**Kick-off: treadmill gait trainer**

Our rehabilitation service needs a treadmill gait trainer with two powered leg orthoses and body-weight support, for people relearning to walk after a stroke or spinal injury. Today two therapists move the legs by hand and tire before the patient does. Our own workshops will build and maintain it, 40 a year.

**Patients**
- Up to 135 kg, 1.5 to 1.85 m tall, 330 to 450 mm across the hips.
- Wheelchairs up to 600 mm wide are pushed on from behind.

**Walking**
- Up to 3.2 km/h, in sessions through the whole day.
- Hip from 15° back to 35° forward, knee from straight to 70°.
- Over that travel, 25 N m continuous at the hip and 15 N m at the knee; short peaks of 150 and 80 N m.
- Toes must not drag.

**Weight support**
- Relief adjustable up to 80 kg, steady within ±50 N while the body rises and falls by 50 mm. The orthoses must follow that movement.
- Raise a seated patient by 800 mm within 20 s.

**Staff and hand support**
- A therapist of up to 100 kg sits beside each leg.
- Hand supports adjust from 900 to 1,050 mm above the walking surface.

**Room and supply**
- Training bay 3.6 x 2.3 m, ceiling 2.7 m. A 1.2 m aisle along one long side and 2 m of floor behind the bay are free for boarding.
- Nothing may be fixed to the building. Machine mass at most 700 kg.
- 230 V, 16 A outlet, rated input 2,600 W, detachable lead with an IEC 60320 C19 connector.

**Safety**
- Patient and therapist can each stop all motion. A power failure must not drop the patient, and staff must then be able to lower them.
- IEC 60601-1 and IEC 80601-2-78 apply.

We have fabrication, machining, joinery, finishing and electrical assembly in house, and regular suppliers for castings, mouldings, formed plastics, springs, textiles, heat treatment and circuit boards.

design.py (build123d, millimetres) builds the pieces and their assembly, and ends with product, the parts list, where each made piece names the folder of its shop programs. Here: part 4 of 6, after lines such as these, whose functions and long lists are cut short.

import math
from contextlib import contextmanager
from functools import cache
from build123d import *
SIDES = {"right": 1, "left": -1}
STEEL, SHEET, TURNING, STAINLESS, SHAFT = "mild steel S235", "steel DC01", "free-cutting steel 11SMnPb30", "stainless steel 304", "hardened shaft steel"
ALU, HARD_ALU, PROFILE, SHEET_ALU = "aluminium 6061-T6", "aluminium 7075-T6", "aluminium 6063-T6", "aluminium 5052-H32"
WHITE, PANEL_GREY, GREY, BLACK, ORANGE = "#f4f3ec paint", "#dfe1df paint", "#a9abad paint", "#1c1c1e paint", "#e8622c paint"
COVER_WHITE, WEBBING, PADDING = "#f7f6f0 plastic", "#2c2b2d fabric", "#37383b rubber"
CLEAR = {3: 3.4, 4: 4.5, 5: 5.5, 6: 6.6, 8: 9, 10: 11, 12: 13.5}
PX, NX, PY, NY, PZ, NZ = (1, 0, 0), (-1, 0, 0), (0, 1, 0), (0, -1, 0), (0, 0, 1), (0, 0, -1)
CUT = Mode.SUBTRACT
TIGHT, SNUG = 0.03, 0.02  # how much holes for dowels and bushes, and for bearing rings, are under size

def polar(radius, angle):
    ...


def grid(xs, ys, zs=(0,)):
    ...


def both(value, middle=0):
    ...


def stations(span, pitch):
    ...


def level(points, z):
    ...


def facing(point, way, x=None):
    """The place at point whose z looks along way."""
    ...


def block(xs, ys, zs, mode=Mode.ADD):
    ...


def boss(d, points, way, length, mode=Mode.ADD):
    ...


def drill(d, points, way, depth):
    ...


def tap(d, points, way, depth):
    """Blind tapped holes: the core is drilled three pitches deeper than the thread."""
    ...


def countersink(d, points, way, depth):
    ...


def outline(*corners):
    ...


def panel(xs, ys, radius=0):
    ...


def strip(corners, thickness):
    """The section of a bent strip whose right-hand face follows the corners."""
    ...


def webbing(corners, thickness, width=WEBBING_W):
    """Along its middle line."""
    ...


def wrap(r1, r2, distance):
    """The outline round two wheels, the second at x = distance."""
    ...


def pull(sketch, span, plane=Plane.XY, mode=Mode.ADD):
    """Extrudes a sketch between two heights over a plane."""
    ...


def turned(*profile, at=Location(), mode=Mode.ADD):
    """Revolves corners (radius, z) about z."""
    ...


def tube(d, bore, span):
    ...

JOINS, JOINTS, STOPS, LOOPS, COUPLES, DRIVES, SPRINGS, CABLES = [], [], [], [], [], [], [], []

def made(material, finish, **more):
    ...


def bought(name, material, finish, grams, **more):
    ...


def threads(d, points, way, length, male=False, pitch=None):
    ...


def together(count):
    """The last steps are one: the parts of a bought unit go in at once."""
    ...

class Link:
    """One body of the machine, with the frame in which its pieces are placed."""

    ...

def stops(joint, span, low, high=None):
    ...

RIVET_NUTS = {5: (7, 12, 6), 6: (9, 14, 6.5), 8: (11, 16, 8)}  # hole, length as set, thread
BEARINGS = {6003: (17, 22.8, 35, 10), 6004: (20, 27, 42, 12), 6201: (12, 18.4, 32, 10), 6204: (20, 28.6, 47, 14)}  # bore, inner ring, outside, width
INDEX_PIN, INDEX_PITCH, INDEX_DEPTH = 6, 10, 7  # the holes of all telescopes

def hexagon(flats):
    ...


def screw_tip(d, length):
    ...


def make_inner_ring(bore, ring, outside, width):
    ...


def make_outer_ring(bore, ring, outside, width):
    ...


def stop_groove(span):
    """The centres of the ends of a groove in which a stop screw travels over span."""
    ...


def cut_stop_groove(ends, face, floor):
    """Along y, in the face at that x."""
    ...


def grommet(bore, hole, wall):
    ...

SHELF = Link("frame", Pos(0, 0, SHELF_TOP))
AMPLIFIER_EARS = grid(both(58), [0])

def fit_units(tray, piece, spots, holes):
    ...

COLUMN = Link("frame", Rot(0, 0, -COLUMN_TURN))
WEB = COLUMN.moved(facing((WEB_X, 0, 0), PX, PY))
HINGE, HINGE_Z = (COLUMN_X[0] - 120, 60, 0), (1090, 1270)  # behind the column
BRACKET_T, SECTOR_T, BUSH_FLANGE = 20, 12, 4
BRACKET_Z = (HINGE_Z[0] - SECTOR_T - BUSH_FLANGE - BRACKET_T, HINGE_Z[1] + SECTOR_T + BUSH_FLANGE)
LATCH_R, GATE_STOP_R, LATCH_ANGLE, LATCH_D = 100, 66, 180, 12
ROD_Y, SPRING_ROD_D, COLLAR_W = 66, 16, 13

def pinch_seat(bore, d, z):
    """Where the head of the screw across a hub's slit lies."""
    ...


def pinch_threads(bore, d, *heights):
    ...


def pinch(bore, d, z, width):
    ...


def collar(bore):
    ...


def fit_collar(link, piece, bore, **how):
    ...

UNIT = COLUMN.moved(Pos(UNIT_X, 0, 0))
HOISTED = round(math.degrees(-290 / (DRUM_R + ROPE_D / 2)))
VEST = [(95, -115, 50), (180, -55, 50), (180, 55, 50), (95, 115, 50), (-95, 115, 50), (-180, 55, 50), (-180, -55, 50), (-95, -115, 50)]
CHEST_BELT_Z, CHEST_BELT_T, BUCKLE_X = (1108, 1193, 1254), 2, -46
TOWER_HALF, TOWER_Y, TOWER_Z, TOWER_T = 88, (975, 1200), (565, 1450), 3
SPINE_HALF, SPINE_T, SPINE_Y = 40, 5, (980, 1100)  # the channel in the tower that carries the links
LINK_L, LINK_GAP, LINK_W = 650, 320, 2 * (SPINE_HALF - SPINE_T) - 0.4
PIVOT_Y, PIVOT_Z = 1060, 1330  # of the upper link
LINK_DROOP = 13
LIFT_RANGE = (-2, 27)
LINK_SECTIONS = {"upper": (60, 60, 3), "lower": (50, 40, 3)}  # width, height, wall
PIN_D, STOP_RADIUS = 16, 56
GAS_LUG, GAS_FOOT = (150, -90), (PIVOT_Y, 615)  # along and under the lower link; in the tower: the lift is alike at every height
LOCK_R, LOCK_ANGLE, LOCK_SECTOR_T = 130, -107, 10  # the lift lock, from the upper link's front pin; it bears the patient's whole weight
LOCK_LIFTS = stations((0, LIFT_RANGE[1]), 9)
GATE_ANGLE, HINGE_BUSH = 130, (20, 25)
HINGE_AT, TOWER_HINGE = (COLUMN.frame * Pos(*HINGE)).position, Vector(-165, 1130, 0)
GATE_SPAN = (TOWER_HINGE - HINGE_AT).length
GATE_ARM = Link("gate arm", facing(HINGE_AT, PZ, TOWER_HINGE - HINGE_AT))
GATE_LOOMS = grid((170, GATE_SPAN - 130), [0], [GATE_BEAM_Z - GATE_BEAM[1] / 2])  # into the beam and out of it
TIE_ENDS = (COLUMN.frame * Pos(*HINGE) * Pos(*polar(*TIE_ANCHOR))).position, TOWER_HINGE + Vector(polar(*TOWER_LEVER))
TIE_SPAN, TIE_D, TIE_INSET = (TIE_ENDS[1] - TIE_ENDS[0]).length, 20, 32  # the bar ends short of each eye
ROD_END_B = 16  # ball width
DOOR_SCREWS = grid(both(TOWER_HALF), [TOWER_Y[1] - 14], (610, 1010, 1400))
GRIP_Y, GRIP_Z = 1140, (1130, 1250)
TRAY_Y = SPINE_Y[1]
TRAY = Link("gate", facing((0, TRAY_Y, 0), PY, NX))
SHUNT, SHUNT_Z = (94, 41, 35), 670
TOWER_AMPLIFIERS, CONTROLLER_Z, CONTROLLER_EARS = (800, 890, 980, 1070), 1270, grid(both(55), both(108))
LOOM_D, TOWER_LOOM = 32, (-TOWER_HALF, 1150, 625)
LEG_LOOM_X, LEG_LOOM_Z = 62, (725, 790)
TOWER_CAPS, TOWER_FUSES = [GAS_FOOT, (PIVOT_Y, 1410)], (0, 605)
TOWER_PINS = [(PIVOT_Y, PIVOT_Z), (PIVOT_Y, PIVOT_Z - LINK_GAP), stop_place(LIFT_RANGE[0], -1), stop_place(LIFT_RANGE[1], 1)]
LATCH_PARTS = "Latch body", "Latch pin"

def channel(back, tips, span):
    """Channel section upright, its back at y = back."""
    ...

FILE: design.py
@made(STEEL, WHITE)
def make_tower_bulkhead():
    half = TOWER_HALF - TOWER_T
    with BuildPart() as part:  # carries the amplifiers and the controller
        block(both(half), (TRAY_Y - SPINE_T, TRAY_Y), (TOWER_Z[0] + SPINE_T, TOWER_Z[1] - SPINE_T))
        ears = [(x, z) for z in (*TOWER_AMPLIFIERS, SHUNT_Z, TOWER_FUSES[1]) for x, _, _ in AMPLIFIER_EARS] + [(x, CONTROLLER_Z + y) for x, y, _ in CONTROLLER_EARS]
        drill(4, [(x, TRAY_Y, z) for x, z in ears], NY, SPINE_T)
        drill(LOOM_D, grid(both(LEG_LOOM_X), [TRAY_Y], LEG_LOOM_Z[:1]), NY, SPINE_T)
    return part.part


@made(STEEL, WHITE)
def make_spring_lug():
    with BuildPart() as part:
        pull(outline((-20, 0), (20, 0), (12, 47, 12), (-12, 47, 12)), (0, 12))
        drill(8, [(0, 35, 0)], PZ, 12)
    return part.part


@made(SHEET, WHITE)
def make_tower_door():
    half, back = TOWER_HALF - TOWER_T, TOWER_Y[1]
    with BuildPart() as part:
        pull(strip([(half, back - 26), (half, back, 5), (-half, back, 5), (-half, back - 26)], 2.5), (TOWER_Z[0] + SPINE_T + 1, TOWER_Z[1] - SPINE_T - 1))
        drill(RIVET_NUTS[5][0], DOOR_SCREWS[:3], PX, 2 * TOWER_HALF)
        for z in (*range(640, 720, 16), *range(1300, 1380, 16)):
            pull(panel(both(50), both(3, z), 3), (-back, 3 - back), Plane.XZ, CUT)
    return part.part


@bought("bow handle, 120 between centres, M6", "PA6", "black plastic", 50, threads=threads(6, grid(both(60), [0]), PZ, 12))
def make_gate_grip():
    with BuildPart() as part:
        pull(strip([(66, 0), (66, 46, 18), (-66, 46, 18), (-66, 0)], 12), both(7), Plane.XZ)
        drill(6, grid(both(60), [0]), PZ, 12)
    return part.part


@bought("rubber grommet, bore 26, hole 32, wall 3", "rubber", "black rubber", 5)
def make_loom_grommet():
    return grommet(26, LOOM_D, TOWER_T)


@bought("rubber grommet, bore 20, hole 25, wall 3", "rubber", "black rubber", 4)
def make_tower_grommet():
    return grommet(20, 25, TOWER_T)


@bought("rubber grommet, bore 26, hole 32, wall 5", "rubber", "black rubber", 6)
def make_bulkhead_grommet():
    return grommet(26, LOOM_D, SPINE_T)


def parallel_link(which):
    """Along x from the tower's pin, y up."""
    width, height, wall = LINK_SECTIONS[which]
    with BuildPart() as part:
        pull(panel(both(height / 2), both(width / 2), 2 * wall), (-20, LINK_L + 20), Plane.YZ)
        pull(panel(both(height / 2 - wall), both(width / 2 - wall), wall), (-20, LINK_L + 20), Plane.YZ, CUT)
        drill(22, grid((0, LINK_L), [0], [-width / 2]), PZ, width)
    return part.part


@made(STEEL, WHITE)
def make_upper_link():
    return parallel_link("upper")


@made(STEEL, GREY)
def make_lower_link():
    return parallel_link("lower")


@made(STEEL, GREY)
def make_link_lug():
    root = -GAS_LUG[1] - LINK_SECTIONS["lower"][1] / 2
    with BuildPart() as part:
        pull(outline((-30, root), (-12, -12, 10), (12, -12, 10), (70, root)), (0, 12))
        Hole(4)
    return part.part


@made(STEEL, WHITE)
def make_lock_sector():
    angles, rim, root = [LOCK_ANGLE + LINK_DROOP - lift for lift in LOCK_LIFTS], LOCK_R + 18, -LINK_SECTIONS["upper"][1] / 2
    middle, half = (angles[0] + angles[-1]) / 2, (angles[0] - angles[-1]) / 2
    rear, front = (polar(rim / polar(1, 8)[0], a) for a in both(half + 8, middle))
    with BuildPart() as part:  # a fin under the upper link, in line with its side wall
        pull(outline((-190, root), (*rear, 16), (*polar(rim / polar(1, half)[0], middle), rim), (*front, 16), (10, root)), (0, LOCK_SECTOR_T))
        drill(LATCH_D + 0.2, [(*polar(LOCK_R, a), 0) for a in angles], PZ, LOCK_SECTOR_T)
    return part.part


@made("phosphor bronze", "bronze")
def make_link_bush():
    with BuildPart() as part:
        tube(22.04, PIN_D, both(LINK_W / 2))
        chamfer(part.edges().filter_by(GeomType.CIRCLE).group_by(SortBy.RADIUS)[-1], 0.6)
    return part.part


def shoulder_screw(d, grip, thread, head, height):
    with BuildPart() as part:
        turned(*screw_tip(thread, 1.5 * thread), (thread / 2, 0), (d / 2 - 0.4, 0), (d / 2 - 0.02, 0.4), (d / 2 - 0.02, grip), (head / 2, grip), (head / 2, grip + height), (0, grip + height))
        pull(hexagon(d / 2), (grip + 0.4 * height, grip + height), mode=CUT)
    return part.part


@bought("shoulder screw ISO 7379, shoulder 16 x 80, M12", "steel", "blackened steel", 175, threads=threads(12, [(0, 0, 0)], NZ, 18, True))
def make_link_pin():
    return shoulder_screw(PIN_D, 2 * SPINE_HALF, 12, 24, 11)


GAS_SPRING = "low-progression gas spring 14/40 with filling valve and narrow welded eyes, 100 stroke, 388 long, 1720 N"


@bought(GAS_SPRING, "mild steel S235", "black paint", 480)
def make_gas_spring_tube():
    with BuildPart() as part:
        turned((0, 24), (20, 24, 4), (20, 184, 2), (7.05, 184), (7.05, 40), (0, 40))
        pull(outline((-9, -9, 9), (9, -9, 9), (9, 25), (-9, 25)), both(5), Plane.XZ)
        drill(10.1, [(0, -5, 0)], PY, 10)
    return part.part


@bought(GAS_SPRING, "steel C35", "chrome", 260)
def make_gas_spring_rod():
    with BuildPart() as part:
        boss(14, [(0, 0, 24)], PZ, 215)
        pull(outline((-9, -9, 9), (9, -9, 9), (9, 25), (-9, 25)), both(5), Plane.XZ)
        drill(10.1, [(0, -5, 0)], PY, 10)
    return part.part


@bought("shoulder screw ISO 7379, shoulder 10 x 12, M8", "steel", "blackened steel", 20, threads=threads(8, [(0, 0, 0)], NZ, 12, True))
def make_shoulder_screw():
    return shoulder_screw(10, 12, 8, 16, 7)


def fit_hinge_pins(link, brackets):
    link.put("Hinge pin", facing((0, 0, BRACKET_Z[0]), NZ), press=brackets[0])
    link.put("Hinge pin", (0, 0, BRACKET_Z[1] + BRACKET_T), press=brackets[1])
    link.screws("Set", 6, 10, [(0, -22.5, z + BRACKET_T / 2) for z in BRACKET_Z], NY, 20)


def fit_tie_rod(gate):
    frame, (near, far) = Link("frame"), (end + Vector(0, 0, BRACKET_Z[1] - ROD_END_B / 2) for end in TIE_ENDS)
    tie = Link("tie rod", facing(near, far - near, Vector(PZ).cross(far - near)))
    with tie.group("tie rod", PX, 80):
        tie.put("Tie rod")
        for place, holder in ((Rot(0, 180, 0), frame), (Pos(0, 0, TIE_SPAN), gate)):
            tie.standard("Thin nut M12", "ISO4035 M12", place * Pos(0, 0, -TIE_INSET))
            tie.put("Rod end body", place)
            tie.moved(body=holder.body).put("Rod end ball", place)
            together(2)
    for end, holder in ((near, frame), (far, gate)):
        holder.screws("Cap", 12, 35, [end - Vector(0, 0, ROD_END_B / 2)], NZ)
    tie.joint("tie rod", "hinge", frame, PY)
    LOOPS.append({"between": [tie.body, gate.body], "at": list(far), "axis": PZ})


def build_gate():
    gate, arm, post = Link("gate"), GATE_ARM, COLUMN.moved(Pos(*HINGE))
    swivel = gate.moved(Pos(TOWER_HINGE))
    low, high = HINGE_Z[0] - SECTOR_T, HINGE_Z[1] + SECTOR_T
    foot = (0, *GAS_FOOT)
    links = {which: Link(f"{which} link", facing((0, PIVOT_Y, z), NX, NY) * Rot(0, 0, -LINK_DROOP)) for which, z in (("upper", PIVOT_Z), ("lower", PIVOT_Z - LINK_GAP))}
    with post.group("gate", NX, 150):
        beam = arm.put("Gate beam")
        knuckles = [arm.put("Hinge tube", (x, 0, 0), way=way, weld=beam) for x, way in ((0, NX), (GATE_SPAN, PX))]
        sector = post.moved(body=arm.body).put("Hinge sector", (0, 0, low), way=NZ, weld=knuckles[0])
        seats = [facing((x, 0, z), way, PX) for x in (0, GATE_SPAN) for z, way in ((low, NZ), (high, PZ))]
        caps = [arm.put("Hinge cap", seats[i] * Pos(0, 0, -SECTOR_T), weld=knuckles[i // 2]) for i in (1, 2, 3)]
        for seat, cap in zip(seats, [sector, *caps]):
            arm.put("Hinge bush", seat, press=cap)
    fit_hinge_pins(post, ("Latch bracket-1", "Hinge bracket-1"))
    stop = post.hard_pin(LATCH_D, 40, (*polar(GATE_STOP_R, LATCH_ANGLE), BRACKET_Z[0] + 40), NZ, "Latch bracket-1")
    under = facing((*polar(LATCH_R, LATCH_ANGLE), BRACKET_Z[0]), NZ)
    post.standard("Thin nut M20x1.5", "ISO4035 M20x1.5", under)  # sets how far the drawn pin clears the sector
    latch = post.plunger("latch", LATCH_PARTS, LATCH_D, under * Pos(0, 0, 10))
    with gate.group("tower", PX, 200):
        bulkhead = gate.put("Tower bulkhead")
        gate.put("Spring lug", facing((-18, TRAY_Y - SPINE_T, foot[2]), PX, PZ), way=NY, weld=bulkhead)
        cheeks = gate.put("Tower cheek", (-SPINE_HALF, 0, 0), (SPINE_HALF - SPINE_T, 0, 0), way=NY, weld=bulkhead)
        lids = [gate.put(piece, (0, 0, z), way=way, weld=[bulkhead, *cheeks]) for piece, z, way in (("Tower lid", TOWER_Z[0], NZ), ("Tower top", TOWER_Z[1] - SPINE_T, PZ))]
        half = gate.put("Tower shell right", way=NY, travel=240, weld=[*lids, bulkhead])
        other = gate.put("Tower shell left", way=NY, travel=240, weld=[*lids, bulkhead, half])
        plate = gate.put("Tower plate", (-TOWER_HALF, TOWER_HINGE.Y, 0), way=NX, weld=half)
        brackets = [swivel.put(piece, (0, 0, z), way=NX, weld=plate) for piece, z in zip(("Tower bracket", "Tower lever"), BRACKET_Z)]
    fit_hinge_pins(swivel, brackets)
    hanging = {f"{side} {joint}": -angle for side in SIDES for joint, angle in zip(("hip", "knee"), POSE[side])}
    parked = {"latch": LATCH_D, "winch": HOISTED, "left width": WIDTH_RANGE[1], "lift": LOCK_LIFTS[1], "lift lock": -LATCH_D, **hanging}  # the closest pass: the widest hips, level with the handle arms; any other width or lift clears too
    arm.joint("gate", "hinge", post, PZ, (0, GATE_ANGLE), at=(0, 0, high), after=parked, holds_by=[latch, sector])
    swivel.joint("tower swivel", "hinge", arm, PZ, at=(0, 0, high))
    stops("gate", (0, GATE_ANGLE), (sector, stop))
    fit_tie_rod(gate)

    head = Vector(links["lower"].point(*GAS_LUG, 0))
    rod = Link("gas spring rod", facing(foot, head - Vector(foot), (head - Vector(foot)).cross(Vector(PX))))
    barrel = rod.moved(Pos(0, 0, (head - Vector(foot)).length) * Rot(0, 180, 0), "gas spring tube")
    rod.put("Gas spring rod", travel=200)
    strut = barrel.put("Gas spring tube")
    together(2)
    gate.put("Shoulder screw", facing((-6, *GAS_FOOT), PX), travel=130)
    for which, link in links.items():
        with link.group(f"{which} link", PX, 130):
            bar = link.put(f"{which.capitalize()} link")
            if which == "lower":
                link.put("Link lug", (*GAS_LUG, -18), way=NY, weld=bar)
            else:
                link.put("Lock sector", (LINK_L, 0, -LINK_SECTIONS[which][0] / 2), way=NY, weld=bar)
            link.put("Link bush", (0, 0, 0), (LINK_L, 0, 0), travel=80, press=bar)
    links["lower"].put("Shoulder screw", (*GAS_LUG, -6))
    pins = fit_link_pins(gate, TOWER_PINS)
    links["upper"].joint("lift", "hinge", gate, PZ, LIFT_RANGE, after={"winch": HOISTED}, holds_by="load")  # floats with the patient; the lift lock holds it otherwise
    links["lower"].joint("lower link", "hinge", gate, PZ)
    stops("lift", LIFT_RANGE, ("Upper link-1", pins[2]), ("Upper link-1", pins[3]))
    rod.joint("gas spring foot", "hinge", gate, PY, (-20, 20))
    barrel.joint("gas spring", "slide", rod, NZ, (-13, 87))
    LOOPS.append({"between": [barrel.body, "lower link"], "at": list(head), "axis": PX})

    gate.put("Gate grip", facing((TOWER_HALF, GRIP_Y, sum(GRIP_Z) / 2), PX, PZ))
    gate.screws("Button", 6, 12, grid([TOWER_HALF - TOWER_T], [GRIP_Y], GRIP_Z), NX)
    gate.put("Bulkhead grommet", *[facing(p, PY) for p in grid(both(LEG_LOOM_X), [TRAY_Y], LEG_LOOM_Z[:1])], travel=120)
    gate.put("Loom grommet", facing(TOWER_LOOM, NX))
    arm.put("Bulkhead grommet", *[facing(p, NZ) for p in GATE_LOOMS])
    gate.put("Tower grommet", *[facing(p, NY) for p in grid(both(LEG_LOOM_X), TOWER_Y[:1], LEG_LOOM_Z[1:])])
    fit_units(TRAY, "Servo amplifier", [(0, z) for z in TOWER_AMPLIFIERS], AMPLIFIER_EARS)
    fit_units(TRAY, "Controller", [(0, CONTROLLER_Z)], CONTROLLER_EARS)
    fit_units(TRAY, "Shunt regulator", [(0, SHUNT_Z)], AMPLIFIER_EARS)
    fit_units(TRAY, "Fuse block", [TOWER_FUSES], AMPLIFIER_EARS)
    for s, shell in ((-1, half), (1, other)):
        gate.put("Hole plug 30", *[facing((s * TOWER_HALF, *spot), (s, 0, 0)) for spot in TOWER_PINS], snap=shell)
    gate.put("Hole plug 20", *[facing((TOWER_HALF, *spot), PX) for spot in TOWER_CAPS], snap=other)
    with gate.group("tower door", PY, 60):
        door = gate.put("Tower door")
        for s in (-1, 1):
            gate.rivet_nuts(5, [(x - s * TOWER_T, y, z) for x, y, z in DOOR_SCREWS if s * x > 0], (s, 0, 0), door)
    gate.screws("Button", 5, 16, DOOR_SCREWS[:3], NX)
    gate.screws("Button", 5, 16, DOOR_SCREWS[3:], PX)
    return links


def fit_link_pins(link, spots, travel=160, then=None):
    pins = link.put("Link pin", *[facing((-SPINE_HALF, y, z), PX) for y, z in spots], travel=travel, then=then)
    link.standard("Lock nut M12", "ISO7040 M12", *[facing((-SPINE_HALF, y, z), NX) for y, z in spots], then=then)
    return pins


# ---------------------------------------------------------------- pelvis frame
# heights are from the hip axis

HIP_Z, LEG_X = 947, 245
WIDTH_RANGE = (-40, 40)
WIDTH_LEAD = 4
CHEEK_IN, CHEEK_T = 22, 12
CHEEK_OUT = CHEEK_IN + CHEEK_T
CARRIER_BOLTS, CARRIER_DOWELS = ([(x, 69) for x in xs] for xs in ((-254, -236, -218), (-271, -201)))
SLIDE_T = 40
FRAME_Y, FRAME_DEPTH, FRAME_END_T, FRAME_BAR_T = 345, 50, 20, 20
FRAME_HALF = LEG_X - CHEEK_OUT + WIDTH_RANGE[1]
FRAME_Z = (-140, 96)
GUIDE_D, GUIDE_Z, SPINDLE_Z = 20, (-112, 64), 20
FRAME_SCREWS = grid(both(FRAME_HALF + FRAME_END_T / 2), both(14))
BACK_SCREW_X, PULL_KNOBS = both(20), grid(both(FRAME_HALF - 14), [0])
BACK_PANEL_Z, BACK_PAD_Z = (122, 262), 176
BACK_PANEL_SCREWS = grid(both(20), [FRAME_DEPTH / 2], (140, 245))
POST_DEPTH, HANDWHEEL_X = 120, FRAME_HALF + 76
PAD_REACH, PAD_RANGE, PAD_STEM_L, PAD_GUIDE_L = 221, (-40, 40), 180, 140  # the back pad sets the pelvis fore and aft
PAD_KNOB_Y, PAD_STOP_Y, PAD_PLATE_T, PAD_PLATE_Y = 121, 101, 5, (-125, 90)
PAD_GROOVE = stop_groove([PAD_STOP_Y - v for v in PAD_RANGE])
PAD_GUIDE_SCREWS, PAD_PLATE_SCREWS = grid(both(17.5), [0], both(17)), grid([0], both(6))
PELVIC_BELT_Y, PELVIC_BELT_W, PELVIC_BELT_X = -58, 25, both(50)  # under the pad's stem; its screws
PELVIC_BELT = [(VEST[1][0] + 1.2, -160), (VEST[1][0] + 1.2, -67, 50), (90, CHEST_BELT_T / 2, 25)]  # half of its middle line
LOCK_BLOCK_T, LOCK_BLOCK_SCREWS = 23.5, grid(both(13), both(20))
WIDTH_SCREW = "lead screw Tr16 x 4, right and left hand, with two bronze nuts"
CARRIERS = {side: Link(f"{side} hip carrier", facing((-s * LEG_X, 0, HIP_Z), NX, NY)) for side, s in SIDES.items()}
LEGS = {}
PELVIS_PINS = [(PIVOT_Y - polar(LINK_L, LINK_DROOP)[0] - FRAME_Y, PIVOT_Z - drop - polar(LINK_L, LINK_DROOP)[1] - HIP_Z) for drop in (0, LINK_GAP)]
LOCK_AT = (PELVIS_PINS[0][0] - polar(LOCK_R, LOCK_ANGLE)[0], PELVIS_PINS[0][1] + polar(LOCK_R, LOCK_ANGLE)[1])
BAR_Z = (FRAME_Z[0] - FRAME_BAR_T / 2, FRAME_Z[1] + FRAME_BAR_T / 2)


@made(ALU, "#8d9094 anodised aluminium")
def make_pelvis_end():
    with BuildPart() as part:
        block((0, FRAME_END_T), both(FRAME_DEPTH / 2), FRAME_Z)
        drill(GUIDE_D + 0.03, grid([0], [0], GUIDE_Z), PX, 14)
        drill(16 - TIGHT, [(0, 0, SPINDLE_Z)], PX, FRAME_END_T)
        for z, way in zip(FRAME_Z, (PZ, NZ)):
            tap(8, grid([FRAME_END_T / 2], both(14), [z]), way, 13)
    return part.part


@made(ALU, "#8d9094 anodised aluminium")
def make_pelvis_bar():
    with BuildPart() as part:
        block(both(FRAME_HALF + FRAME_END_T), both(FRAME_DEPTH / 2), both(FRAME_BAR_T / 2))
        drill(CLEAR[8], level(FRAME_SCREWS, -FRAME_BAR_T / 2), PZ, FRAME_BAR_T)
        drill(8, level(PULL_KNOBS, -FRAME_BAR_T / 2), PZ, FRAME_BAR_T)
        tap(8, grid(BACK_SCREW_X, [FRAME_DEPTH / 2]), NY, 18)
    return part.part


@made(SHAFT, "chrome")
def make_guide_rod():
    with BuildPart() as part:
        Cylinder(GUIDE_D / 2, 2 * FRAME_HALF + 27.8)
    return part.part


@made(ALU, "#b5aa9a anodised aluminium")
def make_hip_slide():
    back, front = -FRAME_Y - 23, -FRAME_Y + 25
    with BuildPart() as part:
        pull(outline((back, -134, 8), (front, -134, 8), (front, 52, 8), (-192, 52, 6), (-192, 86, 6), (back, 86, 8)), both(SLIDE_T / 2))
        pull(panel((back + 9, front - 9), (-90, -4), 11), both(SLIDE_T / 2), mode=CUT)
        drill(26 - TIGHT, grid([-FRAME_Y], (*GUIDE_Z, SPINDLE_Z), [-SLIDE_T / 2]), PZ, SLIDE_T)
        drill(8, level(CARRIER_BOLTS, -SLIDE_T / 2), PZ, SLIDE_T)
        drill(8 + SNUG, level(CARRIER_DOWELS, -SLIDE_T / 2), PZ, SLIDE_T)
        drill(6, [(back, SPINDLE_Z, 0)], PX, 23)
    return part.part


@bought("sintered bronze bush 20 x 26 x 40", "sintered bronze", "bronze", 58)
def make_slide_bush():
    with BuildPart() as part:
        tube(26, GUIDE_D + 0.06, both(SLIDE_T / 2))
    return part.part


@bought("clamping collar 20 x 38 x 13, slit", "aluminium", "black anodised aluminium", 26, threads=pinch_threads(GUIDE_D, 5, COLLAR_W / 2))
def make_width_stop():
    return collar(GUIDE_D)


@bought("sintered bronze flanged bush 12 x 16 x 20, flange 20 x 2", "sintered bronze", "bronze", 14)
def make_spindle_bush():
    with BuildPart() as part:
        turned((6.03, 0), (8, 0), (8, FRAME_END_T), (10, FRAME_END_T), (10, FRAME_END_T + 2), (6.03, FRAME_END_T + 2))
    return part.part


@bought(WIDTH_SCREW, "steel C45", "bright steel", 760)
def make_width_spindle():
    with BuildPart() as part:
        Cylinder(7.9, 2 * FRAME_HALF - 0.2)
        boss(12, [(0, 0, -FRAME_HALF - FRAME_END_T)], PZ, FRAME_HALF + FRAME_END_T + HANDWHEEL_X + 20)
        block(both(6), (5, 7), (HANDWHEEL_X, HANDWHEEL_X + 20), CUT)
    return part.part


@bought(WIDTH_SCREW, "phosphor bronze", "bronze", 115)
def make_width_nut():
    with BuildPart() as part:
        tube(26, 16, both(SLIDE_T / 2))
    return part.part


@bought("two-spoke handwheel 80 with turning grip, bore 12", "PA6-GF30", "black plastic", 120, threads=threads(6, [(0, 6, 7)], PY, 8))
def make_handwheel():
    with BuildPart() as part:
        turned((29, 14, 5), (40, 14, 5), (40, 30, 5), (29, 30, 5))
        block(both(32), both(10), (19, 27))
        boss(28, [(0, 0, 0)], PZ, 27)
        turned((0, 26), (4.5, 26), (4.5, 33), (7, 36), (7.5, 68, 5), (0, 68), at=Pos(33, 0, 0))
        drill(12.05, [(0, 0, 0)], PZ, 20)
        drill(6, [(0, 0, 7)], PY, 15)
    return part.part


@bought("ball knob 32 on a stem, M8", "bakelite", "black plastic", 45, threads=threads(8, [(0, 0, 0)], NZ, 14, True))
def make_pull_knob():
    with BuildPart() as part:
        turned(*screw_tip(8, 14), (4, 0), (5.5, 0), (5.5, 24), (0, 24))
        with Locations((0, 0, 36)):
            Sphere(16)
    return part.part


def pad_guide_screws(y):
    return [(x, y, z + BACK_PAD_Z) for x, _, z in PAD_GUIDE_SCREWS]


@made(ALU, WHITE)
def make_pelvis_post():
    face, (y, z) = FRAME_DEPTH / 2, LOCK_AT
    with BuildPart() as part:
        channel(face, face + POST_DEPTH, (FRAME_Z[0] - FRAME_BAR_T - 4, 280))
        drill(PIN_D, [(-SPINE_HALF, *spot) for spot in PELVIS_PINS], PX, 2 * SPINE_HALF)
        drill(CLEAR[8], grid(BACK_SCREW_X, [face], BAR_Z), PY, SPINE_T)
        drill(CLEAR[5], pad_guide_screws(face), PY, SPINE_T)
        drill(5, BACK_PANEL_SCREWS, PY, SPINE_T)
        drill(20 + TIGHT, [(SPINE_HALF, y, z)], NX, SPINE_T)
        drill(6, [(SPINE_HALF, y + back, z + up) for back, up, _ in LOCK_BLOCK_SCREWS], NX, SPINE_T)
    return part.part


@made(ALU, "aluminium")
def make_lock_block():
    with BuildPart() as part:
        pull(panel(both(22), both(28), 4), (0, LOCK_BLOCK_T))
        Hole(10)
        drill(CLEAR[6], LOCK_BLOCK_SCREWS, PZ, LOCK_BLOCK_T)
    return part.part


@made(SHEET_ALU, WHITE)
def make_back_panel():
    face = FRAME_DEPTH / 2 - 2
    with BuildPart() as part:
        pull(strip([(-190, face + 90), (-190, face, 8), (190, face, 8), (190, face + 90)], 2), BACK_PANEL_Z)
        drill(CLEAR[5], BACK_PANEL_SCREWS, NY, 2)
        drill(CLEAR[5], pad_guide_screws(face), PY, 2)
        drill(28, [(-190, *PELVIS_PINS[0])], PX, 380)  # for key and socket to the upper link's pin
    return part.part


@made(PROFILE, "aluminium")
def make_pad_guide():
    with BuildPart() as part:
        square_sleeve((0, PAD_GUIDE_L))
        tap(5, PAD_GUIDE_SCREWS, PY, 15)
        drill(5, [(0, PAD_STOP_Y, 0)], NX, SLEEVE_X)
        drill(12, [(0, PAD_KNOB_Y, 0)], PZ, CHEEK_IN)
    return part.part


@made(HARD_ALU, "aluminium")
def make_pad_stem():
    half = BAR / 2
    with BuildPart() as part:
        pull(panel(both(half), (PAD_REACH - PAD_STEM_L, PAD_REACH), 1), both(half))
        cut_stop_groove(PAD_GROOVE, -half, BAR_GROOVE_DEPTH - half)
        drill(INDEX_PIN + 0.1, grid([0], [PAD_KNOB_Y - v for v in stations(PAD_RANGE, INDEX_PITCH)], [half]), NZ, INDEX_DEPTH)
        tap(6, [(0, PAD_REACH, z) for _, z, _ in PAD_PLATE_SCREWS], NY, 14)
    return part.part


@made(ALU, "aluminium")
def make_pad_plate():
    with BuildPart() as part:
        pull(panel(both(80), PAD_PLATE_Y, 30), (0, PAD_PLATE_T))
        drill(CLEAR[6], PAD_PLATE_SCREWS, PZ, PAD_PLATE_T)
        drill(5, grid(PELVIC_BELT_X, [PELVIC_BELT_Y]), PZ, PAD_PLATE_T)
    return part.part


@made("foam", PADDING)
def make_back_pad():
    with BuildPart() as part:
        pull(panel(both(84), (PAD_PLATE_Y[0] - 4, PAD_PLATE_Y[1] + 4), 34), (0, 20))
        Hole(12)
    return part.part


@made("fabric", "#151517 fabric")
def make_pelvic_belt():
    with BuildPart() as part:  # passes behind the back pad's plate; its hook and loop ends take the vest's sides, and draw the pelvis onto the pad
        webbing([*PELVIC_BELT, *[(-x, *rest) for x, *rest in PELVIC_BELT[::-1]]], CHEST_BELT_T, PELVIC_BELT_W)
        drill(CLEAR[5], grid(PELVIC_BELT_X, [0]), PY, CHEST_BELT_T)
    return part.part


PELVIS = Link("pelvis", Pos(0, FRAME_Y, HIP_Z))


def fit_back_pad(guide):
    slide = guide.moved(body="back pad")
    pad = slide.moved(facing((0, PAD_REACH, 0), PY, NX))
    guide.put("Pad guide", way=PY)
    guide.screws("Cap", 5, 20, [(x, -2 - SPINE_T, z) for x, _, z in PAD_GUIDE_SCREWS], NY, 140)
    stem = slide.put("Pad stem", way=PY, travel=120)
    stop = guide.screws("Button", 5, 16, [(-SLEEVE_X, PAD_STOP_Y, 0)], NX)
    pin = guide.locked_plunger("pad pin", Pos(0, PAD_KNOB_Y, CHEEK_IN), CHEEK_IN - BAR / 2)
    with pad.group("back pad", PZ, 60):
        plate = pad.put("Pad plate")
        pad.put("Pelvic belt", facing((0, PELVIC_BELT_Y, 0), PY, PX), step={"in_place": "threaded"})
        pad.put("Webbing washer", *[facing(p, NZ) for p in grid(PELVIC_BELT_X, [PELVIC_BELT_Y], [-CHEST_BELT_T])])
        pad.screws("Button", 5, 8, grid(PELVIC_BELT_X, [PELVIC_BELT_Y], [-CHEST_BELT_T - 1]), NZ)
    pad.screws("Button", 6, 16, level(PAD_PLATE_SCREWS, PAD_PLATE_T))
    pad.put("Back pad", (0, 0, PAD_PLATE_T), travel=20, then=(0, 250, 0), glue=plate)
    slide.joint("pad depth", "slide", guide, PY, PAD_RANGE, holds_by=[pin, stem], after={"winch": HOISTED, "pad pin": INDEX_PIN})
    stops("pad depth", PAD_RANGE, (stem, stop))


def build_pelvis(links):
    pelvis, face = PELVIS, FRAME_DEPTH / 2
    spindle = pelvis.moved(facing((0, 0, SPINDLE_Z), PX, PZ), "width spindle")
    pelvis.joint("pelvis level", "hinge", links["upper"], PX, at=(0, *PELVIS_PINS[0]))
    with pelvis.group("pelvis frame", NY, 120):
        screw = spindle.put("Width spindle")
        nuts = {side: carrier.put("Width nut", (-FRAME_Y, SPINDLE_Z, -SIDES[side] * (CHEEK_OUT + SLIDE_T / 2))) for side, carrier in CARRIERS.items()}
        together(3)
        slides = {}
        for side, s in SIDES.items():
            slide = CARRIERS[side].moved(Pos(0, 0, -s * (CHEEK_OUT + SLIDE_T / 2)))
            slides[side] = slide.put("Hip slide", way=(0, 0, s), travel=180, press=nuts[side])
            slide.screws("Set", 6, 10, [(-FRAME_Y - 23, SPINDLE_Z, 0)], NX)
            slide.put("Slide bush", *grid([-FRAME_Y], GUIDE_Z), press=slides[side])
        narrow = LEG_X - CHEEK_OUT - SLIDE_T + WIDTH_RANGE[0]
        collars = {side: fit_collar(pelvis.moved(facing((-s * narrow, 0, GUIDE_Z[0]), (s, 0, 0), NZ)), "Width stop", GUIDE_D) for side, s in SIDES.items()}
        rods = pelvis.put("Guide rod", *[facing((0, 0, z), PX) for z in GUIDE_Z], travel=520)
        JOINS.extend([ring, rods[0], "clamp"] for ring in collars.values())
        ends = {}
        for side, s in SIDES.items():
            ends[side] = pelvis.put("Pelvis end", facing((-s * FRAME_HALF, 0, 0), PZ, (-s, 0, 0)), way=(-s, 0, 0), travel=80)
            pelvis.put("Spindle bush", facing((-s * FRAME_HALF, 0, SPINDLE_Z), (-s, 0, 0)), travel=80, press=ends[side])
        for z, s in zip(BAR_Z, (-1, 1)):
            pelvis.put("Pelvis bar", (0, 0, z), way=(0, 0, s))
            pelvis.screws("Cap", 8, 30, level(FRAME_SCREWS, z + s * FRAME_BAR_T / 2), (0, 0, s))
        pelvis.put("Pull knob", *[facing(p, NZ) for p in level(PULL_KNOBS, FRAME_Z[0] - FRAME_BAR_T)])
        pelvis.put("Pelvis post", way=PY)
        pelvis.screws("Cap", 8, 20, grid(BACK_SCREW_X, [face + SPINE_T], BAR_Z), PY, 140)
        lock = pelvis.moved(facing((SPINE_HALF, *LOCK_AT), PX, PY))
        lock.put("Lock block")
        lock.screws("Cap", 6, 30, level(LOCK_BLOCK_SCREWS, LOCK_BLOCK_T))
        lock.plunger("lift lock", LATCH_PARTS, LATCH_D, Pos(0, 0, LOCK_BLOCK_T), drawn=True)  # drawn back for walking
        pelvis.put("Back panel", way=NY, travel=100)
        pelvis.screws("Button", 5, 8, [(x, y - 2, z) for x, y, z in BACK_PANEL_SCREWS], NY)
        fit_back_pad(pelvis.moved(Pos(0, face - 2, BACK_PAD_Z) * Rot(0, 0, 180)))
    fit_link_pins(pelvis, PELVIS_PINS, 105, (0, 200, 0))
    LOOPS.append({"between": ["lower link", "pelvis"], "at": pelvis.point(0, *PELVIS_PINS[1]), "axis": PX})
    spindle.joint("width spindle", "hinge", pelvis, PZ)
    for side, s in SIDES.items():
        CARRIERS[side].joint(f"{side} width", "slide", pelvis, (0, 0, s), WIDTH_RANGE, at=(-FRAME_Y, GUIDE_Z[1], 0))
        stops(f"{side} width", WIDTH_RANGE, (slides[side], collars[side]), (slides[side], ends[side]))
    COUPLES.append({"follows": "width spindle", "drive": "left width", "ratio": 360 / WIDTH_LEAD, "between": [screw, nuts["left"]], "unit": True})
    COUPLES.append({"follows": "right width", "drive": "width spindle", "ratio": WIDTH_LEAD / 360, "between": [nuts["right"], screw], "unit": True})
    for side in SIDES:
        build_leg(side)
    spindle.put("Handwheel", (0, 0, HANDWHEEL_X))
    spindle.screws("Set", 6, 10, [(0, 15, HANDWHEEL_X + 7)], PY)


# ---------------------------------------------------------------- ball screw strut, alike at all four joints
# z runs along the screw from the trunnions to the eye, x toward the motor

LEVER = {"Hip": 58, "Knee": 70}
SCREW_LEAD = {"Hip": 4, "Knee": 5}
STRUT_RANGE = {"Hip": (190, 251), "Knee": (192, 284)}  # between the hard stops, a few degrees beyond the joint's range
MOTOR_D, MOTOR_L, ENCODER_L = 40, 91, 12
MOTOR_NM, MOTOR_PEAK_NM, MOTOR_RPM, EFFICIENCY = 0.28, 1.6, 7600, 0.89
MOTOR_TEETH, SCREW_TEETH, BELT_TEETH, TOOTH_PITCH = 20, {"Hip": 44, "Knee": 25}, {"Hip": 65, "Knee": 55}, 3  # HTD 3M
MOTOR_SLIDE = (45, 49.5)  # in from the belt's centres to put it on, out to tension it
BLOCK_X, BLOCK_Y, BLOCK_Z = 19, 21.8, 12
BLOCK_SCREWS = grid(both(13.5), both(16))
MOTOR_SCREWS = [polar(16, a) for a in (45, 135, 225, 315)]
MOTOR_PLATE_T = 4
PULLEY_Z, PULLEY_W, PULLEY_L, PULLEY_SCREW_Z, SHAFT_FLAT = -36, 12, 19, 15.8, 2.5
THRUST_BEARING = (8, 13, 24, 16)
EYE_TO_SENSOR, SENSOR_L, PUSH_TUBE_L, NUT_L, NUT_NOSE = 20, 20, 114, 24, 8
EYE_BUSH_L, EYE_R, EYE_FOOT = 12, 10, 16
LEG_MOTOR = "brushless DC motor 40 x 91, 48 V 220 W, 280 mNm at 7600 rpm, with Hall sensors and 500-line encoder"
STOP_RING_Z = {kind: longest - EYE_TO_SENSOR - SENSOR_L - PUSH_TUBE_L + NUT_NOSE for kind, (_, longest) in STRUT_RANGE.items()}
LEG_SCREW = {kind: f"ball screw and nut 12 x {SCREW_LEAD[kind]}, thread {z - 4} long to its stop ring, nose M20 x 1, 5.5 kN" for kind, z in STOP_RING_Z.items()}
SCREW_THREAD, NUT_THREAD = threads(8, [(0, 0, PULLEY_Z + PULLEY_L)], PZ, 7, True, 1), threads(20, [(0, 0, 0)], PZ, NUT_NOSE, True, 1)
LEG_THRUST = "angular contact ball bearing pair 728 B, 8 x 24 x 16, sealed"


@made(HARD_ALU, "aluminium")
def make_drive_block():
    with BuildPart() as part:
        Box(2 * BLOCK_X, 2 * BLOCK_Y, 2 * BLOCK_Z)
        chamfer(part.edges().filter_by(Axis.Z), 1)
        Hole(10)
        drill(THRUST_BEARING[2] - SNUG, [(0, 0, -BLOCK_Z)], PZ, THRUST_BEARING[3])
        countersink(THRUST_BEARING[2] + 1, [(0, 0, -BLOCK_Z)], PZ, 0.5)
        tap(4, level(BLOCK_SCREWS, -BLOCK_Z), PZ, 10)
        for s in (-1, 1):
            drill(8 - TIGHT, [(0, s * BLOCK_Y, 0)], (0, -s, 0), BLOCK_Y - 14)
            drill(7.8, [(0, s * BLOCK_Y, 0)], (0, -s, 0), BLOCK_Y - 13.4)
    return part.part


@made(HARD_ALU, "aluminium")
def make_motor_plate():
    near, far = MOTOR_SLIDE
    with BuildPart() as part:
        pull(outline((-BLOCK_X, -21, 3), (far + 20, -21, 18), (far + 20, 21, 18), (-BLOCK_X, 21, 3)), (0, MOTOR_PLATE_T))
        drill(20, [(0, 0, 0)], PZ, MOTOR_PLATE_T)
        drill(CLEAR[4], BLOCK_SCREWS, PZ, MOTOR_PLATE_T)
        with BuildSketch(), Locations(((near + far) / 2, 0)):
            SlotCenterToCenter(far - near, 15.4)  # guides the motor's pilot
            with Locations(*MOTOR_SCREWS):
                SlotCenterToCenter(far - near, CLEAR[3])
        extrude(amount=MOTOR_PLATE_T, mode=CUT)
    return part.part


@made(HARD_ALU, "aluminium", threads=threads(20, [(0, 0, 0)], PZ, NUT_NOSE, pitch=1))
def make_push_tube():
    with BuildPart() as part:
        turned((10, 0), (12.5, 0), (13, 0.5), (13, 14), (9.5, 20), (9.5, PUSH_TUBE_L - 1), (8.5, PUSH_TUBE_L), (4, PUSH_TUBE_L),
               (4, PUSH_TUBE_L - 12), (7, PUSH_TUBE_L - 12), (7, NUT_NOSE + 3), (9.5, NUT_NOSE + 3), (9.5, NUT_NOSE), (10, NUT_NOSE))
    return part.part


def ball_screw(ring):
    with BuildPart() as part:
        turned((0, PULLEY_Z), (3, PULLEY_Z), (3, PULLEY_Z + PULLEY_L), (4, PULLEY_Z + PULLEY_L), (4, 4), (6, 4), (6, ring), (6.6, ring), (6.6, ring + 1), (6, ring + 1), (5.5, ring + 2), (0, ring + 2))
        block((-3, 3), (SHAFT_FLAT, 4), (PULLEY_Z, PULLEY_Z + PULLEY_W - 1), CUT)
    return part.part


def ball_nut():
    with BuildPart() as part:
        turned((6.05, -NUT_L), (12, -NUT_L), (13, 1 - NUT_L), (13, 0), (10, 0), (10, NUT_NOSE), (6.05, NUT_NOSE))
    return part.part


@bought(LEG_SCREW["Hip"], "bearing steel", "bright steel", 110, threads=SCREW_THREAD)
def make_hip_ball_screw():
    return ball_screw(STOP_RING_Z["Hip"])


@bought(LEG_SCREW["Hip"], "bearing steel", "grey steel", 85, threads=NUT_THREAD)
def make_hip_ball_nut():
    return ball_nut()


@bought(LEG_SCREW["Knee"], "bearing steel", "bright steel", 125, threads=SCREW_THREAD)
def make_knee_ball_screw():
    return ball_screw(STOP_RING_Z["Knee"])


@bought(LEG_SCREW["Knee"], "bearing steel", "grey steel", 85, threads=NUT_THREAD)
def make_knee_ball_nut():
    return ball_nut()


@bought(LEG_THRUST, "bearing steel", "bright steel", 10)
def make_screw_bearing_inner():
    return make_inner_ring(*THRUST_BEARING)


@bought(LEG_THRUST, "bearing steel", "bright steel", 26)
def make_screw_bearing_outer():
    return make_outer_ring(*THRUST_BEARING)


@bought(LEG_MOTOR, "steel", BLACK, 490, threads=threads(3, level(MOTOR_SCREWS, 0), PZ, 5))
def make_leg_motor_stator():
    with BuildPart() as part:
        turned((3.05, -2), (7.5, -2), (7.5, 0), (MOTOR_D / 2, 0), (MOTOR_D / 2, MOTOR_L), (16, MOTOR_L), (16, MOTOR_L + ENCODER_L), (0, MOTOR_L + ENCODER_L),
               (0, MOTOR_L - 10), (9.5, MOTOR_L - 10), (9.5, 8), (3.05, 8))
        drill(3, level(MOTOR_SCREWS, 0), PZ, 5.5)
    return part.part


@bought(LEG_MOTOR, "steel", "bright steel", 160)
def make_leg_motor_rotor():
    tip = PULLEY_Z + BLOCK_Z
    with BuildPart() as part:
        turned((0, tip), (3, tip), (3, 8.1), (9, 8.1), (9, MOTOR_L - 10.1), (0, MOTOR_L - 10.1))
        block((-3, 3), (SHAFT_FLAT, 4), (tip, tip + PULLEY_W - 1), CUT)
    return part.part


def tooth_radius(teeth):
    return teeth * TOOTH_PITCH / (2 * math.pi) - 0.38


def belt_centres(kind):
    """How far the motor stands from the screw when the belt is taut."""
    free, step = TOOTH_PITCH * (BELT_TEETH[kind] - (SCREW_TEETH[kind] + MOTOR_TEETH) / 2), tooth_radius(SCREW_TEETH[kind]) - tooth_radius(MOTOR_TEETH)
    return (free + math.sqrt(free ** 2 - 8 * step ** 2)) / 4

def toothed_pulley(teeth):
    r = tooth_radius(teeth)
    with BuildPart() as part:  # the flat in its bore drives, and the hub's clamp takes out the play
        turned((3, 0), (r + 0.8, 0), (r + 0.8, 1), (r, 1), (r, PULLEY_W - 1), (r + 0.8, PULLEY_W - 1), (r + 0.8, PULLEY_W), (10, PULLEY_W), (10, PULLEY_L), (3, PULLEY_L))
        with BuildSketch(Plane.XY.offset(1)), PolarLocations(r, teeth):
            Rectangle(2.4, 1.7)
        extrude(amount=PULLEY_W - 2, mode=CUT)
        block((-3, 3), (SHAFT_FLAT + 0.02, 4), (0, PULLEY_W - 2))
        block((0, 10), both(10), (PULLEY_W, PULLEY_W + 0.6), CUT)
        pinch(6, 3, PULLEY_SCREW_Z, PULLEY_L - PULLEY_W)
    return part.part


def pulley_entry(teeth, grams):
    return bought(f"timing pulley HTD 3M, {teeth} teeth, 9 mm belt, D bore 6, slit clamping hub", "aluminium 6061", "aluminium", grams, threads=pinch_threads(6, 3, PULLEY_SCREW_Z))


@pulley_entry(MOTOR_TEETH, 13)
def make_motor_pulley():
    return toothed_pulley(MOTOR_TEETH)


@pulley_entry(SCREW_TEETH["Knee"], 17)
def make_knee_pulley():
    return toothed_pulley(SCREW_TEETH["Knee"])


@pulley_entry(SCREW_TEETH["Hip"], 45)
def make_hip_pulley():
    return toothed_pulley(SCREW_TEETH["Hip"])


def belt(r1, r2, distance, thickness, width):
    with BuildPart() as part:
        pull(wrap(r1 + thickness, r2 + thickness, distance), both(width / 2))
        pull(wrap(r1, r2, distance), both(width / 2), mode=CUT)
    return part.part


def timing_belt(kind):
    return belt(tooth_radius(SCREW_TEETH[kind]), tooth_radius(MOTOR_TEETH), belt_centres(kind), 1.2, 9)


def belt_entry(kind):
    return bought(f"timing belt round-tooth 3 mm, 9 wide, endless, {TOOTH_PITCH * BELT_TEETH[kind]} long, {BELT_TEETH[kind]} teeth", "rubber", "black rubber", 4, flexible=True)


@belt_entry("Knee")
def make_knee_belt():
    return timing_belt("Knee")


@belt_entry("Hip")
def make_hip_belt():
    return timing_belt("Hip")


@bought("in-line force sensor 5 kN, a stud M8 at each end, 350 ohm bridge", STAINLESS, "stainless steel", 66, threads=threads(8, [(0, 0, 0)], NZ, 11, True) + threads(8, [(0, 0, SENSOR_L)], PZ, 13, True))
def make_force_sensor():
    with BuildPart() as part:
        turned(*screw_tip(8, 11), (4, 0), (12, 0), (12, SENSOR_L - 6), (7, SENSOR_L - 4), (7, SENSOR_L), (4, SENSOR_L), (4, SENSOR_L + 12), (3, SENSOR_L + 13), (0, SENSOR_L + 13))
    return part.part


@made("steel C45", "zinc steel")
def make_strut_eye():
    half = EYE_BUSH_L / 2 - 0.2
    with BuildPart() as part:  # its straight bush on the fork's pin keeps push tube and ball nut from turning
        pull(outline((-EYE_R, -EYE_FOOT, 1), (EYE_R, -EYE_FOOT, 1), (EYE_R, EYE_R, EYE_R), (-EYE_R, EYE_R, EYE_R)), both(half), Plane.XZ)
        drill(12, [(0, -half, 0)], PY, 2 * half)
        drill(8, [(0, 0, 0)], NZ, EYE_FOOT)
    return part.part


@bought("solid bronze bush 8 C8 x 12 s6 x 12", "phosphor bronze", "bronze", 5)
def make_trunnion_bush():
    with BuildPart() as part:  # the bore as it is after pressing into an H7 seat
        tube(12 + TIGHT, 8.06, (0, 12))
    return part.part


def fit_strut(name, kind, base, pivot, link, tip, fork, motor_side):
    """Builds a strut between the pivot on base and the lever's tip on link, and pins its eye into the fork. All its threads take locking fluid."""
    start, end = Vector(base.point(*pivot, 0)), Vector(link.point(*tip, 0))
    length, along = (end - start).length, (end - start).normalized()
    housing = Link(name + " drive", facing(start, along, Vector(base.way(PZ)).cross(along) * motor_side))
    screw, rod = housing.moved(body=name + " screw"), housing.moved(Pos(0, 0, length), name + " rod")
    stator = housing.moved(Pos(belt_centres(kind), 0, 0))
    rotor = stator.moved(body=name + " rotor")
    sensor_z, plate_z = -EYE_TO_SENSOR - SENSOR_L, -BLOCK_Z - MOTOR_PLATE_T
    with housing.group(name + " strut", NZ, 50):
        body = housing.put("Drive block")
        for s in (-1, 1):
            housing.hard_pin(8, 20, (0, s * 14, 0), (0, s, 0), body)
        housing.put("Screw bearing outer", (0, 0, -BLOCK_Z), way=NZ, press=body)
        inner = screw.put("Screw bearing inner", (0, 0, -BLOCK_Z))
        together(2)
        spindle = screw.put(kind + " ball screw", press=inner)
        nut = rod.put(kind + " ball nut", (0, 0, sensor_z - PUSH_TUBE_L))
        together(2)
        screw.standard("Thin nut M8x1", "ISO4035 M8x1", facing((0, 0, -BLOCK_Z), NZ))
        housing.put("Motor plate", (0, 0, plate_z), way=NZ)
        housing.screws("Cap", 4, 12, level(BLOCK_SCREWS, plate_z), NZ)
        motor = [stator.put("Leg motor stator", (0, 0, -BLOCK_Z)), rotor.put("Leg motor rotor", (0, 0, -BLOCK_Z))]
        together(2)
        stator.screws("Cap", 3, 8, level(MOTOR_SCREWS, plate_z), NZ)
        wheels = []
        for shaft, pulley, journal in ((rotor, "Motor pulley", motor[1]), (screw, kind + " pulley", spindle)):
            wheels.append(shaft.put(pulley, (0, 0, PULLEY_Z), way=NZ, clamp=journal))
            shaft.screws("Cap", 3, 8, [pinch_seat(6, 3, PULLEY_Z + PULLEY_SCREW_Z)], PY, 30)
        band = housing.put(kind + " belt", (0, 0, PULLEY_Z + PULLEY_W / 2), step={"in_place": "wound"})
        rod.put("Push tube", (0, 0, sensor_z - PUSH_TUBE_L), travel=130)
        rod.put("Force sensor", (0, 0, sensor_z))
        rod.standard("Thin nut M8", "ISO4035 M8", (0, 0, -EYE_TO_SENSOR))
        rod.put("Trunnion bush", facing((0, -EYE_BUSH_L / 2, 0), PY), press=rod.put("Strut eye"))
    link.hard_pin(8, 24, (*tip, -12), PZ, fork)
    housing.joint(name + " trunnion", "hinge", base, PY, (-15, 15))
    rod.joint(name + " nut", "slide", housing, PZ, [v - length for v in STRUT_RANGE[kind]])
    screw.joint(name + " screw", "hinge", housing, PZ)
    rotor.joint(name + " rotor", "hinge", housing, PZ)
    LOOPS.append({"between": [rod.body, link.body], "at": list(end), "axis": base.way(PZ)})
    COUPLES.append({"follows": name + " screw", "drive": name + " nut", "ratio": -360 / SCREW_LEAD[kind], "between": [spindle, nut], "unit": True})
    COUPLES.append({"follows": name + " rotor", "drive": name + " screw", "between": wheels, "belt": band})
    ratio = 2 * math.pi * LEVER[kind] / SCREW_LEAD[kind] * SCREW_TEETH[kind] / MOTOR_TEETH  # with the strut square to its lever; two thirds of it at full hip flexion or a straight knee
    DRIVES.append({"joint": name, "by": motor, "rated": round(MOTOR_NM * ratio * EFFICIENCY), "peak": round(MOTOR_PEAK_NM * ratio * EFFICIENCY), "speed": round(6 * MOTOR_RPM / ratio), "brake": False})
    return stator.moved(Pos(0, 0, MOTOR_L + ENCODER_L - BLOCK_Z)), rod


# ---------------------------------------------------------------- leg links
# x forward, y up the link, z along the joint's axis to the patient's right

POSE = {"right": (12, 12), "left": (-5, 46)}  # hip and knee flexion
HIP_RANGE, KNEE_RANGE = (-20, 40), (0, 80)
THIGH, THIGH_RANGE = 350, (350, 470)
ANKLE, ANKLE_RANGE = 270, (240, 340)
HIP_TIP, HIP_PIVOT = polar(LEVER["Hip"], 108), (-241, 5)
KNEE_TIP, KNEE_PIVOT = polar(LEVER["Knee"], 45), (62, 243)
BAR, BAR_L, BAR_FRONT_HOLES = 25, 315, (-34, -66)
SHANK_W, SHANK_L = 32, 222
SLEEVE_X, SLEEVE_Y = 23, (88, 262)
SLEEVE_SCREWS = grid(both(17.8), (100, 184))
SLEEVE_BORE = BAR + 0.1
THIGH_STOP_Y, THIGH_KNOB, BAR_GROOVE_DEPTH = 226, (-5, 246), 6
THIGH_GROOVE = stop_groove([THIGH_STOP_Y - length for length in THIGH_RANGE])
SLIDER_X, SLIDER_T, SLIDER_Y, SLIDER_PLAY = (-13, 7), 15, (-12, 180), 0.05
SHANK_STOP_Y, SHANK_KNOB, SLIDER_GROOVE_DEPTH = -212, (sum(SLIDER_X) / 2, -196), 3.5
SLIDER_GROOVE = stop_groove([SHANK_STOP_Y + length for length in ANKLE_RANGE])
SHANK_BACK, SHANK_PLATE_T, SHANK_PLATE_TOP = SLIDER_X[0] - SLIDER_PLAY, 3, -46  # a plate closes the slider's channel
SHANK_PLATE_SCREWS = grid([SHANK_BACK], (-214, -170, -70), both(11.8))
THIGH_CUFF_Y, SHANK_CUFF_Y, CLAMP_SCREW_Y = 150, -132, 15
POT_SCREWS = [(0, -23), (0, 23)]
HIP_COVER_SCREWS, BOX_SCREWS = [(-62, 22), (-228, 36)], [(-228, 36), (-272, 36)]
HIP_WINDOW = (-212, 6)
BLADE_SLOT = (6, 3, 6)  # in a joint shaft's end, for the blade of its potentiometer
LIFTER_SCREW_Y, LIFTER_ARM_Y = (-82, -120), (-109, -93)  # the arm stays 25 off the thigh cover
KNEE_CAP_R, KNEE_CAP_ARC = 72, (-68, 10)  # a sector on the shank keeps the covers' notch shut at every knee angle
GUARD_T, GUARD_BACK, GUARD_SCREWS = 2, -190, [*POT_SCREWS, (-128, -24), (-128, 72)]
THIGH_FORK = Plane.YZ.offset(8) * panel((HIP_TIP[1] - 24, HIP_TIP[1] + 30), both(EYE_BUSH_L / 2 + 0.1), 5.5)  # floors of the slots for the struts' eyes
SHANK_FORK = Plane.YZ.offset(KNEE_TIP[0] - 26) * panel((KNEE_TIP[1] - 24, KNEE_TIP[1] + 30), both(EYE_BUSH_L / 2 + 0.1), 5.5)
SHANK_CHANNEL = Plane.YZ.offset(SLIDER_X[1] + SLIDER_PLAY) * panel((-SHANK_L - 14, SHANK_PLATE_TOP - 6), both(SLIDER_T / 2 + SLIDER_PLAY), 5.5)


def cheek(corners):
    """A side plate over z = 0, its inner face, with the bearing's seat at the origin."""
    pull(outline(*corners), (0, CHEEK_T))
    drill(30, [(0, 0, 0)], PZ, CHEEK_T)
    drill(BEARINGS[6003][2] - SNUG, [(0, 0, 0)], PZ, BEARINGS[6003][3])
    countersink(BEARINGS[6003][2] + 1, [(0, 0, 0)], PZ, 0.5)
    drill(4, level(POT_SCREWS, 0), PZ, CHEEK_T)


def mirrored(piece, plane=Plane.XY):
    with BuildPart() as part:
        add(piece)
        mirror(about=plane, mode=Mode.REPLACE)
    return part.part


@made(ALU, "aluminium")
def make_hip_cheek_right():
    with BuildPart() as part:
        cheek([(30, -30, 28), (30, 34, 28), (-150, 86, 60), (-284, 86, 20), (-284, -30, 20)])
        pull(outline((-76, -18, 8), (-76, 50, 8), (-124, 64, 8), (-124, -18, 8)), (0, 8), mode=CUT)
        pull(outline((-132, -18, 8), (-132, 67, 8), (-184, 74, 8), (-184, -18, 8)), (0, 8), mode=CUT)
        drill(12, [(*HIP_PIVOT, 0)], PZ, CHEEK_T)
        drill(32, [(*HIP_WINDOW, 0)], PZ, CHEEK_T)
        drill(CLEAR[8], level(CARRIER_BOLTS, 0), PZ, CHEEK_T)
        drill(8 + SNUG, level(CARRIER_DOWELS, 0), PZ, CHEEK_T)
        drill(4, level({*HIP_COVER_SCREWS, *BOX_SCREWS, *GUARD_SCREWS[2:]}, 0), PZ, CHEEK_T)
    return part.part


@made(ALU, "aluminium")
def make_hip_cheek_left():
    return mirrored(make_hip_cheek_right())


@made(ALU, "aluminium")
def make_hip_spacer():
    with BuildPart() as part:
        pull(panel((-280, -192), both(13, CARRIER_BOLTS[0][1]), 8), both(CHEEK_IN))
        drill(CLEAR[8], level(CARRIER_BOLTS, -CHEEK_IN), PZ, 2 * CHEEK_IN)
        drill(8 - TIGHT, level(CARRIER_DOWELS, -CHEEK_IN), PZ, 2 * CHEEK_IN)
    return part.part


@made(ALU, "aluminium")
def make_thigh_cheek_right():
    with BuildPart() as part:
        cheek([(-28, -30, 27), (24, -30, 27), (78, 26, 10), (88, 120, 60), (102, 238, 8), (54, 266, 14), (22, 196, 12), (-24, 193, 4), (-24, 173), (20, 173, 10),
               (67, 160, 10), (67, 140, 10), (20, 127, 10), (-24, 127), (-28, 40, 60)])  # notched for the cuff's clamp and rod
        pull(outline((34, 96, 8), (70, 96, 8), (70, 122, 8), (34, 116, 8)), (0, CHEEK_T), mode=CUT)
        pull(outline((40, 184, 8), (74, 178, 8), (80, 206, 8), (46, 206, 8)), (0, CHEEK_T), mode=CUT)
        pull(outline((-14, 36, 8), (42, 36, 8), (52, 58, 8), (68, 62, 8), (70, 86, 8), (-14, 80, 8)), (0, 8), mode=CUT)
        drill(12, [(*KNEE_PIVOT, 0)], PZ, CHEEK_T)
        drill(CLEAR[5], SLEEVE_SCREWS, PZ, CHEEK_T)
        drill(4, [(seat * Pos(x, 0, 0)).position for seat in COVER_SEATS for x in COVER_BAR_SCREWS], PZ, CHEEK_T)
    return part.part


@made(ALU, "aluminium")
def make_thigh_cheek_left():
    return mirrored(make_thigh_cheek_right())


@made(HARD_ALU, "aluminium")
def make_thigh_bar():
    half, (x, y) = BAR / 2, HIP_TIP
    holes = grid(THIGH_KNOB[:1], [THIGH_KNOB[1] - length for length in stations(THIGH_RANGE, INDEX_PITCH)])
    with BuildPart() as part:
        pull(outline((-half, -BAR_L, 3), (half, -BAR_L, 3), (half, -26, 12), (22, -12, 20), (22, 14, 20), (x + 7, y + 14, 10.5), (x - 14, y + 7, 10.5), (-22, 10, 30), (-22, -12, 20), (-half, -26, 12)), both(half))
        cut_stop_groove(THIGH_GROOVE, -half, BAR_GROOVE_DEPTH - half)
        extrude(THIGH_FORK, amount=50, dir=NX, mode=CUT)
        drill(17, [(0, 0, -half)], PZ, BAR)
        drill(8 - TIGHT, [(x, y, -half)], PZ, BAR)
        drill(6, [(22, 0, 0)], NX, 22)
        drill(4, grid([half], BAR_FRONT_HOLES), NX, 4)
        for s in (-1, 1):
            drill(INDEX_PIN + 0.1, level(holes, s * half), (0, 0, -s), INDEX_DEPTH)
    return part.part


def square_sleeve(span):
    """A length of flat bar, along y, in whose broached bore a square bar slides."""
    pull(panel(both(SLEEVE_X), both(CHEEK_IN)), [-y for y in span], Plane.XZ)
    pull(panel(both(SLEEVE_BORE / 2), both(SLEEVE_BORE / 2)), [-y for y in span], Plane.XZ, CUT)


@made(PROFILE, "aluminium")
def make_thigh_sleeve():
    with BuildPart() as part:
        square_sleeve(SLEEVE_Y)
        for s in (-1, 1):
            tap(5, level(SLEEVE_SCREWS, s * CHEEK_IN), (0, 0, -s), 10)
        drill(5, grid([0], both(CLAMP_SCREW_Y, THIGH_CUFF_Y), [-CHEEK_IN]), PZ, 2 * CHEEK_IN)
        drill(5, [(0, THIGH_STOP_Y, 0)], NX, SLEEVE_X)
        drill(12, [(*THIGH_KNOB, -CHEEK_IN)], PZ, 2 * CHEEK_IN)
    return part.part


@made(HARD_ALU, "aluminium")
def make_shank():
    half, (x, y), (first, last) = SHANK_W / 2, KNEE_TIP, KNEE_CAP_ARC
    (x0, y0), (x1, y1) = polar(1, first), polar(1, last)
    cap = [(half, (KNEE_CAP_R - half * x0) / y0, 7.5), (*polar(KNEE_CAP_R / polar(1, (last - first) / 2)[0], (first + last) / 2), KNEE_CAP_R), ((KNEE_CAP_R - (y + 12) * y1) / x1, y + 12, 11)]
    with BuildPart() as part:
        pull(outline((SHANK_BACK, -SHANK_L), (half, -SHANK_L, 2), *cap, (x - 12, y + 12, 11), (x - 14, 22, 10), (-22, 22, 21), (-22, -12, 20), (SHANK_BACK, -28, 20)), both(half))
        extrude(SHANK_FORK, amount=50, dir=PX, mode=CUT)
        extrude(SHANK_CHANNEL, amount=SHANK_W, dir=NX, mode=CUT)
        drill(17, [(0, 0, -half)], PZ, SHANK_W)
        drill(8 - TIGHT, [(x, y, -half)], PZ, SHANK_W)
        drill(12, [(*SHANK_KNOB, -half)], PZ, SHANK_W)
        drill(5, grid([0], both(CLAMP_SCREW_Y, SHANK_CUFF_Y), [-half]), PZ, SHANK_W)
        drill(6, [(-22, 0, 0)], PX, 22)
        drill(5, grid([half], (*LIFTER_SCREW_Y, SHANK_STOP_Y)), NX, half)
        tap(4, SHANK_PLATE_SCREWS, PX, 11)
    return part.part


@made(STAINLESS, "stainless steel")
def make_shank_plate():
    with BuildPart() as part:
        pull(panel((-SHANK_L, SHANK_PLATE_TOP), both(SHANK_W / 2), 2), (SHANK_BACK - SHANK_PLATE_T, SHANK_BACK), Plane.YZ)
        drill(CLEAR[4], SHANK_PLATE_SCREWS, NX, SHANK_PLATE_T)
    return part.part


@made(HARD_ALU, "#aeb3b8 anodised aluminium")
def make_shank_slider():
    back, front = SLIDER_X
    with BuildPart() as part:
        pull(panel(SLIDER_X, SLIDER_Y, 1.5), both(SLIDER_T / 2))
        cut_stop_groove(SLIDER_GROOVE, front, front - SLIDER_GROOVE_DEPTH)
        drill(INDEX_PIN + 0.1, grid(SHANK_KNOB[:1], [SHANK_KNOB[1] + length for length in stations(ANKLE_RANGE, INDEX_PITCH)], [-SLIDER_T / 2]), PZ, SLIDER_T)
        drill(6, [(front, 0, 0)], NX, front - back)
    return part.part


@made("alloy steel 42CrMo4", "bright steel")
def make_joint_shaft():
    end = CHEEK_IN + BEARINGS[6003][3]
    with BuildPart() as part:
        Cylinder(8.5, 2 * end)
        chamfer(part.edges().filter_by(GeomType.CIRCLE), 0.6)
        with BuildSketch(Plane.XY.offset(end)):
            SlotCenterToCenter(BLADE_SLOT[0], BLADE_SLOT[1])
        extrude(amount=-BLADE_SLOT[2], mode=CUT)
    return part.part


def joint_spacer(hub):
    with BuildPart() as part:
        tube(22, 17.2, (0, CHEEK_IN - hub / 2))
    return part.part


@made(ALU, "aluminium")
def make_hip_shaft_spacer():
    return joint_spacer(BAR)


@made(ALU, "aluminium")
def make_knee_shaft_spacer():
    return joint_spacer(SHANK_W)
